People who sew, embroider and do patchwork need small pointed scissors for thread, cloth and paper. They snip threads close to the fabric, open buttonholes and trim seams, so the scissors must cut right up to the points, and the points must reach into small openings. Right- and left-handed users share them, with the thumb in one loop and a finger in the other. The hand opens and closes them.

Between jobs they lie closed in the pocket of a sewing case, where no cutting edge may catch cloth or fingers. They get wet, go through the dishwasher, and in schools and clinics are sterilised in steam. Some users will squeeze hard on work that is too thick, and this must not damage them.

The maker is a household scissors and cutlery firm. Its edge grinder cannot give an edge angle above 60°, and its presses cannot bend a part right up to a narrow point.

| Need | Target or limit |
|---|---|
| Yearly volume | 300,000 |
| Case pocket, scissors closed | 145 × 70 mm |
| Mass | at most 25 g |
| Each finger opening | at least 23 × 18 mm |
| Length cut in one stroke | at least 35 mm |
| Width of the closed points, 5 mm from the end | at most 3 mm |
| Force at the tips from a 30 N squeeze | at least 30 N |
| Hard squeeze at the loops | 100 N without damage |
| Edges when closed | covered |
| Heat | dishwasher, and steam at 121 °C |

## Design

### What the hand and the cloth ask for

Two loads matter. A normal squeeze is 30 N, and the hardest place to use it is the tip, where the blade's lever is longest. The misuse case is 100 N on the loops with something hard near the pivot. Each half then bends at the root of its handle, and the pivot carries the sum of the finger and cutting forces.

### How long the blades can be

The pocket would take a 65 mm blade. With the fingers 60.8 mm behind the pivot, that gives only 30 × 60.8 / 65 = 28 N at the tips. From the other side, the edges cross 12 mm from the pivot at 45° open, or about 15 mm if the throat is slack, so 35 mm of cut needs about 50 mm of blade. I choose 52 mm, which gives 30 × 60.8 / 52 = 35 N.

### Steel loops or plastic ones

| Option | Result |
|---|---|
| Blade and loop all in steel | Round the smallest opening allowed, a loop of 4 mm round steel is about 77 mm long and weighs 7.5 g. Two of them and 13 g of blades make 28 g: too heavy |
| Plastic handle pressed or glued on | Needs a fitted slot and a second operation on 600,000 handles |
| Plastic moulded round a steel tang | About 22 g in all, and one operation fixes and aligns the handle: chosen |

The two loops are alike and lie symmetrically about the long axis, for either hand. Each opening is 26.2 × 21 mm. The ring round it is 3.6 to 4 mm wide and 6.2 mm thick.

### Keeping the edges in touch

Flat blades with 0.02 mm of end play can tilt under a 6.3 mm rivet head, which opens 0.02 / 6.3 × 52 = 0.17 mm at the tips. Thread would fold into that gap. So each blade bows toward its partner in one arc of 3000 mm radius, starting 4 mm behind the pivot. That makes 56² / (2 × 3000) = 0.52 mm at the tip. The blades act as leaf springs and press together where they cross, by an estimated 7 N at 45° and 3 N at the tips, still to be tested. They are drawn flat, as the rivet holds them in the closed pair.

### The pivot

| Option | Result |
|---|---|
| Plain rivet through both blades | The riveting force sets the play, so the pair comes out stiff or loose |
| Screw | Adjustable, but must be set and locked by hand on every pair |
| Shoulder rivet | A ground length sets the play: chosen |

The shoulder is 4.2 mm across and 1.52 mm long, and passes through the 1.50 mm front blade. It seats on the rear blade, whose hole is smaller, and the tail is rolled over behind. Riveting therefore clamps the rear blade and leaves the front one free. With 0.005 mm allowed on the shoulder and on the blade, end play is 0.01 to 0.03 mm.

In the misuse case, with the hard work 12 mm from the pivot, the rivet carries 100 × 60.8 / 12 + 100 = 607 N. Its 3.0 mm neck then sees 607 / 7.07 = 86 MPa in shear, where soft 304 yields at about 120 MPa. The offset between the blades also bends the neck; that stress is still to be worked out.

### Where closing stops

A stop 12 mm from the pivot would carry 100 × 60.8 / 12 = 507 N, and 0.1 mm of wear there would move the tips by 0.43 mm. I put the stops on the loops, 60.6 mm from the pivot and almost in line with the fingers. They carry about 100 N on a 2.8 × 2.6 mm oval, or 100 / 5.7 = 18 MPa, where the plastic bears about 120 MPa.

When they meet, the edges have crossed by 0.6 mm at the tips. Each blade's back then stands 0.25 mm beyond the other's edge near the tip and 0.7 mm near the pivot, which covers both edges.

Play in the pivot holes eats into this cover. Holes left as pierced can have up to about 0.19 mm of it on the diameter, and each can then shift the tips by 0.095 × 113 / 61 = 0.18 mm. Both together take 0.35 mm of the 0.6 mm crossing, or let the last 8 mm or so of edge stand out by up to 0.1 mm, which can cut a finger reaching into the case. So both holes are pierced 0.3 mm small and reamed, to 4.25 mm in front and 3.05 mm at the rear, which gives 0.05 mm of play. With 0.01 mm allowed on the hole and 0.02 mm on the rivet, it is at most 0.08 mm. Together the holes then shift the tips by 0.08 × 113 / 61 = 0.15 mm, which leaves 0.10 mm of the 0.25 mm of cover for wear and moulding errors at the stops.

### Points and edges

Five millimetres from the end, the closed pair is 2.5 mm wide. The outer faces taper from 1.5 to 1.2 mm, and a 20° facet brings the point down to 0.4 mm. The edge angle is 60°, the grinder's limit. Behind the pivot the blank lies inside the wheel's path, which leaves a blunt land about 0.5 mm high where a finger may touch.

### Tang and shank

The tang ends 42 mm behind the pivot, with 22 to 26 mm of it in plastic. Under 100 N its edges press on the plastic with about 100 / (1.5 × 22) + 6 × 100 × 29.8 / (1.5 × 22²) = 28 MPa. Half that length would raise this to about 120 MPa, near the plastic's strength.

Two notches of 1.5 mm radius fill with plastic and key the tang. At the first, 3.5 mm of steel remains. Even if the steel carried the whole moment, the stress would be 100 × 28.8 / 3.07 = 940 MPa, or about 1,300 MPa at the bottom of the notch. The hardened steel yields at about 1,480 MPa.

The shank is 5.4 mm thick, centred on the blade's inner face. That leaves 1.2 mm of plastic over the tang's outer face and puts both loops in one plane, so the stops meet squarely.

### Materials and processes at 300,000 a year

This volume pays for dies and moulds.

| Piece | Material | Process | What it asks of the shape |
|---|---|---|---|
| Front and rear blade | Stainless steel 420, hardened to 52–55 HRC | Blanked and pierced soft in one die; bow rolled in, as the presses cannot bend to the point; pivot hole reamed; hardened; faces, taper and bevel ground | 0.4 mm of stock along the edge, so the wheel cuts through the sheared side; rounded corners; one outline, with only the hole's punch and reamer changed |
| Handle, 2 | PBT with 30% glass | Moulded round the finished blade, parted on its inner face | 2° draft, no undercut in the loop; one mould for both halves |
| Rivet | Stainless steel 304 | Cold headed, tumbled, shoulder ground; tail rolled after fitting | Hollow tail, thin enough to roll without shortening the shoulder |

ABS softens at around 100 °C, below the steriliser's 121 °C, while PBT melts above 220 °C. Nothing is bought ready-made except strip, wire and granules.

### Putting a pair together

1. Clean the ground blades and mould a handle on each. A sprung taper pin in the pivot hole aligns blade and loop.
2. Lay the rear half inner face up and oil it round the pivot.
3. Lay the front half on it, inner face down.
4. Insert the rivet from the front until its shoulder seats on the rear blade, and roll the tail down.
5. Check that the stops meet as the tips cross, and cut a piece of cloth.

### Check against the brief

| Target | Verdict |
|---|---|
| 300,000 a year | Not costed; the processes suit this number |
| Pocket 145 × 70 mm | Met: 130 × 60.5 mm |
| 25 g | Met: 21 to 23 g |
| Openings 23 × 18 mm | Met: 26.2 × 21 mm at the narrowest |
| 35 mm cut | Met by calculation: 40 mm from 45° open, about 37 mm at the loosest end play |
| Points 3 mm wide | Met: 2.5 mm |
| 30 N at the tips | 35 N without friction, or about 33 N after an estimated 2 N of friction at the loops; to be measured, as the target allows 30 − 30 × 52 / 60.8 = 4.3 N |
| 100 N squeeze | Blades, rivet neck in shear and stops met by calculation; neck in bending to be worked out; loop and cutting edges to be tested |
| Edges covered | Not shown yet: with the most play in both holes, 0.10 mm of cover is left near the tips for wear and moulding errors at the stops. These may total 0.10 × 61 / 52 = 0.12 mm; if the moulder can't hold that, the blades' backs must be wider at the tips |
| Dishwasher and 121 °C steam | To be tested |

Weak spots, still open:

- **Throat.** At 0.03 mm of end play the edges do not press together at 45°. Wear at the pivot slackens the throat first. If thread folds there in cutting tests, the bow must be tighter near the pivot.
- **Loop.** The melt fronts meet where the loop joins the shank. I estimate 22 MPa there at 100 N, against about 70 MPa that the joint bears.
- **Steam.** Repeated hot water and steam slowly weaken PBT. The handles need a grade stabilised against this, and the firm must say how many cycles they have to last.
- **Handedness.** The loops suit either hand, but the overlap of the blades still gives one hand the better view of the cut. I have to ask the firm whether it also wants a mirrored pair.

design.py (build123d, millimetres) builds the pieces and their assembly, and ends with product, the parts list, where each made piece names the folder of its shop programs. Its other words: bodies: what moves as one, the first standing still; joins: how the copies of a body hold; joints: a tree, each at 0 in the pose drawn; holds_by: the pair that keeps a setting, or hand, or load; stops: copies that meet at the end of a range; order: each copy with the way it comes from, and how far; show: about six seconds of the product at work; stands: false if it is held, hung or bolted down; set: formed after fitting; yearly: how many are made in a year; spec: the ratings, loads, sizes and flows of such a product; tolerances: datums, sizes and fits that matter, by piece.

FILE: design.py
"""Pointed needlework scissors: two hardened blades, two moulded-on handles and a shoulder rivet."""
import math

from build123d import *


# Every piece has its origin on the pivot, in the plane where the blades meet; the tips point to -x.
# Blades
TIP_X = -52
BLADE_T = 1.5
TIP_T, TAPER_X = 1.2, -4  # the outer face tapers from here to the tip
POINT_T, POINT_ANGLE, POINT_R = 0.4, 20, 0.3  # facet at the point
EDGE_ANGLE = 60
BOW_X, BOW_R = 4, 3000  # free, each blade bows toward the other in one even arc from here to its tip, by 0.5 there
EDGE = [(TIP_X, 0.3), (-28, 3.1), (-3, 5.2)]  # one arc, as ground; with the stops touching, the edges have crossed by 0.6 at the tips
EDGE_STOCK = 0.4  # the blank is so much wider: the wheel grinds through its sheared side to a sharp edge
FLANK = [(6, 5.5), (16, 6.2)]  # behind the pivot the blank lies inside the wheel's path, and keeps a blunt land for the finger
RUN_ON, RUN_OUT = 17, (19, 8.9)  # the bevel runs straight on to the handle's nose, and out in the wheel's rounded corner
OVERRUN = 2  # of the edge wheel, past the tip
HEEL, THROAT, HEEL_R = (3.8, -6.4), (19.8, 2.9), 8
BACK = [(TIP_X, -0.55), (-24, -4), HEEL]
TANG_X, TANG_R, ROOT_R = 42, 1, 4
TANG = [(19, 8), (TANG_X, 7.8), (TANG_X, 3.8)]  # widest at its root, where the hand bends it most
NOTCHES, NOTCH_R = [(32, 8.4), (37, 3)], 1.5  # they key the tang into the plastic
FRONT_HOLE, REAR_HOLE = 4.25, 3.05  # reamed, within 0.01; pierced 0.3 smaller

# Handles
LOOP = Location((60.8, 16.1, 0), (0, 0, 4))
LOOP_A, LOOP_B = 17.1, 14.1  # half axes of the loop
OPENING_A, OPENING_B = 13.1, 10.5  # half axes of the finger opening
LOOP_T, SHANK_T = 6.2, 5.4
FLARE = 2.5  # from the finger opening up to the loop's crest
BLEND = 10  # from the crest down to the shank
NOSE = [(14.9, 9), (14.1, 7.2), (22.6, 1.2)]
SHANK_ROOT = [(60, 2.1), (60, 12.4)]  # inner and outer side, run on into the loop
NECK_R, RIM_R, NOSE_R = 4.3, 0.9, 0.3
DRAFT = 2
STOP_X = 60.6
STOP = [(0, 1.4, 1.3), (0.8, 1.6, 1.45), (1.5, 2.1, 1.7), (2.5, 4, 2.1)]  # y, half width, half thickness

# Rivet
HEAD_D, HEAD_FLAT_D = 6.3, 3.4
HEAD_H, HEAD_RIM_H = 1, 0.75
HEAD_R = 0.25
PIVOT_PLAY = 0.05  # in both holes, within 0.03: more would let the edges stand out near the tips
END_PLAY = 0.02  # set by the shoulder's length, within 0.01; the blades' bow takes it up
SHOULDER_D, SHOULDER_H = FRONT_HOLE - PIVOT_PLAY, BLADE_T + END_PLAY
NECK_D = REAR_HOLE - PIVOT_PLAY
HOLLOW_D, HOLLOW_DEPTH = 2.1, 0.3  # semi-tubular tail, hollow to this far inside the rear blade
TAIL_D, TAIL_H, TAIL_R = 4.6, 0.5, 0.4  # as rolled over

FULL_OPEN = 133  # the back of each blade meets the nose of the other handle


def blade_outline():
    """The blank, with its stock along the cutting edge."""
    stock = [(x, y + EDGE_STOCK) for x, y in EDGE]
    with BuildSketch() as outline:
        with BuildLine():
            ThreePointArc(*stock)
            Polyline(stock[-1], *FLANK, *TANG, THROAT, HEEL)
            ThreePointArc(*BACK)
            Line(BACK[0], stock[0])
        make_face()
        fillet([outline.vertices().sort_by_distance(corner)[0] for corner in (HEEL, THROAT)], HEEL_R)
        fillet([outline.vertices().sort_by_distance(corner)[0] for corner in (stock[-1], *FLANK, TANG[0])], ROOT_R)
        fillet(outline.vertices().group_by(Axis.X)[0], POINT_R)
        with Locations(NOTCHES):
            Circle(NOTCH_R, mode=Mode.SUBTRACT)
        fillet([corner for corner in outline.vertices() if corner.X > NOTCHES[0][0] - NOTCH_R], TANG_R)
    return outline.sketch


def bevel_path():
    """The bevel follows the edge from beyond the tip to the pivot, runs straight on, and runs out under the handle's nose."""
    edge = Edge.make_three_point_arc(*EDGE)
    with BuildLine() as path:
        sharp = ThreePointArc(edge @ (-OVERRUN / edge.length), *EDGE[1:])
        straight = PolarLine(EDGE[-1], RUN_ON, direction=sharp % 1)
        TangentArc(straight @ 1, RUN_OUT, tangent=straight % 1)
    return path.wire()


def blade(hole):
    """Hardened blade with its tang."""
    # drawn flat: in the closed pair, the rivet springs its bow straight within 0.02
    edge = bevel_path()
    point = (BLADE_T - POINT_T) / math.tan(math.radians(POINT_ANGLE))
    bevel = BLADE_T / math.tan(math.radians(EDGE_ANGLE))
    with BuildPart() as part:
        extrude(blade_outline(), BLADE_T)
        Hole(hole / 2)
        with BuildSketch(Plane.XZ):  # taper and point
            Polygon((TIP_X, BLADE_T), (TIP_X, TIP_T), (TAPER_X, BLADE_T), align=None)
            Polygon((TIP_X, BLADE_T), (TIP_X, POINT_T), (TIP_X + point, BLADE_T), align=None)
        extrude(amount=-TIP_X, both=True, mode=Mode.SUBTRACT)
        with BuildSketch(Plane(edge @ 0, x_dir=Vector(0, 0, 1).cross(edge % 0), z_dir=edge % 0)):  # bevel of the cutting edge
            Polygon((bevel, -BLADE_T), (bevel, 2 * BLADE_T), (-2 * bevel, 2 * BLADE_T), align=None)
        sweep(path=edge, mode=Mode.SUBTRACT)
    return part.part


def make_front_blade():
    return blade(FRONT_HOLE)


def make_rear_blade():
    return blade(REAR_HOLE)


def handle_outline(z):
    """Shank and loop at the height z, drawn in from the parting line by the draft."""
    inset = abs(z) * math.tan(math.radians(DRAFT))
    with BuildSketch() as outline:
        Polygon(*NOSE, *SHANK_ROOT, align=None)
        offset(amount=-inset, kind=Kind.INTERSECTION)
        with Locations(LOOP):
            Ellipse(LOOP_A - inset, LOOP_B - inset)
        fillet(outline.vertices().sort_by(Axis.X)[3:5], NECK_R + inset)
    return Pos(0, 0, z) * outline.face()


def handle_contour():
    """The handle's thickness, outward from the finger opening: flare, crest, blend and flat shank."""
    crest, high, low, far = OPENING_A + FLARE, LOOP_T / 2, SHANK_T / 2, LOOP.position.X
    with BuildPart() as part:
        with BuildSketch(Plane.XZ):
            with BuildLine():
                Bezier((OPENING_A, 0), (OPENING_A + FLARE / 20, high / 2), (crest - FLARE / 2, high), (crest, high))
                Bezier((crest, high), (crest + FLARE, high), (crest, low), (crest + BLEND, low))
                Polyline((crest + BLEND, low), (far, low), (far, 0))
                mirror(about=Plane.XZ)
            make_face()
        revolve(axis=Axis.Z)
        scale(by=(1, OPENING_B / OPENING_A, 1))
    return LOOP * part.part


def rim_edges(sides):
    """The edges of these side walls that keep clear of the parting line."""
    return [edge for side in sides for edge in side.edges() if all(abs(end.Z) > SHANK_T / 4 for end in edge.vertices())]


def handle_body():
    """Alike on both faces, so that the loops lie level; the tang sits to one side of the middle."""
    with BuildPart() as part:
        loft([handle_outline(z) for z in (-LOOP_T, 0, LOOP_T)], ruled=True)
        add(handle_contour(), mode=Mode.INTERSECT)
        sides = ShapeList(face for face in part.faces() if abs(face.center().Z) < SHANK_T / 3)
        slant = (Vector(NOSE[1]) + Vector(NOSE[2])) / 2
        fillet(rim_edges(sides.sort_by_distance(slant)[2:]), RIM_R)
        fillet(rim_edges(part.faces().sort_by_distance(slant)[:2]), NOSE_R)
        for y, half_width, half_thickness in STOP:
            with BuildSketch(Plane.XZ.offset(-y)):
                with Locations((STOP_X, 0)):
                    Ellipse(half_width, half_thickness)
        loft()  # closing stop
    return part.part


def make_handle():
    with BuildPart() as part:
        add(handle_body())
        add(make_rear_blade(), mode=Mode.SUBTRACT)  # both blades have the same tang
    return part.part


def shoulder(stock=0):
    """Seat, shoulder and underside of the head, with this grinding stock. It seats on the rear blade, so that riveting doesn't clamp the front blade."""
    side, under = SHOULDER_D / 2 + stock, SHOULDER_H - stock
    return [(NECK_D / 2, -stock), (side, -stock), (side, under), (HEAD_D / 2, under)]


def rivet_top(stock=0):
    rim, top = (HEAD_D / 2, SHOULDER_H + HEAD_RIM_H), SHOULDER_H + HEAD_H
    with BuildSketch() as section:
        Polygon((0, -stock), *shoulder(stock), rim, (HEAD_FLAT_D / 2, top), (0, top), align=None)
        fillet(section.vertices().sort_by_distance(rim)[0], HEAD_R)
    return section.sketch


def make_rivet():
    with BuildPart() as part:
        with BuildSketch(Plane.XZ) as section:
            add(rivet_top())
            Rectangle(NECK_D / 2, BLADE_T, align=(Align.MIN, Align.MAX))  # neck
            with Locations((0, -BLADE_T)):
                Rectangle(TAIL_D / 2, TAIL_H, align=(Align.MIN, Align.MAX))  # tail, as rolled over
            with Locations((0, HOLLOW_DEPTH - BLADE_T)):
                Rectangle(HOLLOW_D / 2, HOLLOW_DEPTH + TAIL_H, align=(Align.MIN, Align.MAX), mode=Mode.SUBTRACT)
            fillet(section.vertices().group_by(Axis.Y)[0], TAIL_R)
        revolve(axis=Axis.Z)
    return part.part


if __name__ == "__main__":
    front = Pos(0, 0, LOOP_T / 2)
    rear = front * Rot(180, 0, 0)
    handle = make_handle()
    assembly = Compound(children=[
        rear * make_rear_blade(),  # Rear blade-1
        front * make_front_blade(),  # Front blade-1
        rear * handle,  # Handle-1
        front * handle,  # Handle-2
        front * make_rivet(),  # Rivet-1
    ])

product = {
    "name": "Pointed needlework scissors",
    "yearly": 300000,
    "pieces": {
        "Front blade": {"folder": "front_blade", "material": "stainless steel 420", "finish": "stainless steel"},
        "Rear blade": {"folder": "rear_blade", "material": "stainless steel 420", "finish": "stainless steel"},
        "Handle": {"folder": "handle", "material": "PBT-GF30", "finish": "#eb921c plastic"},
        "Rivet": {"folder": "rivet", "material": "stainless steel 304", "finish": "stainless steel", "set": True},
    },
    "bodies": {"rear half": ["Rear blade-1", "Handle-1", "Rivet-1"], "front half": ["Front blade-1", "Handle-2"]},
    "joins": [["Handle-1", "Rear blade-1", "overmould"], ["Handle-2", "Front blade-1", "overmould"], ["Rivet-1", "Rear blade-1", "stake"]],
    # the blades' bow presses the edges together where they cross, with 7 N at 45 degrees and 3 N at the tips; past 60 degrees they run free
    "joints": [{"name": "open", "type": "hinge", "on": "rear half", "moves": "front half", "at": [0, 0, LOOP_T / 2], "axis": [0, 0, 1],
                "range": [0, FULL_OPEN], "holds_by": ["Rear blade-1", "Front blade-1"]}],
    "stops": [{"joint": "open", "at": 0, "between": ["Handle-2", "Handle-1"]},
              {"joint": "open", "at": FULL_OPEN, "between": ["Front blade-1", "Handle-1"]}],
    "order": [
        {"put": ["Rear blade-1"]},
        {"put": ["Handle-1"], "from": [1, 0, 0], "travel": 35},
        {"group": "front half", "steps": [{"put": ["Front blade-1"]}, {"put": ["Handle-2"], "from": [1, 0, 0], "travel": 35}]},
        {"put": ["@front half"], "from": [0, 0, 1], "travel": 15},
        {"put": ["Rivet-1"], "from": [0, 0, 1], "travel": 10},
    ],
    "show": [{"move": {"open": 70}, "seconds": 1.5}, {"move": {"open": 0}, "seconds": 1.3},
             *[{"move": {"open": angle}, "seconds": 0.8} for angle in (35, 0, 35, 0)]],
    # the shoulder's length and the front blade's thickness give the end play
    "tolerances": {"Rivet": {"datums": [[(NECK_D + SHOULDER_D) / 4, 0, 0]], "features": [{"at": [(SHOULDER_D + HEAD_D) / 4, 0, SHOULDER_H], "place": 0.005}]},
                   "Front blade": {"datums": [[HEAD_D, 0, 0]], "features": [{"at": [HEAD_D, 0, BLADE_T], "place": 0.005}]}},
    "stands": False,  # held in the hand
    "spec": {"size": [130, 60.5, None], "grams": 21, "use": "held, wet", "celsius": [5, 121], "loads": [{"joint": "open", "newtons": 100}]},
}
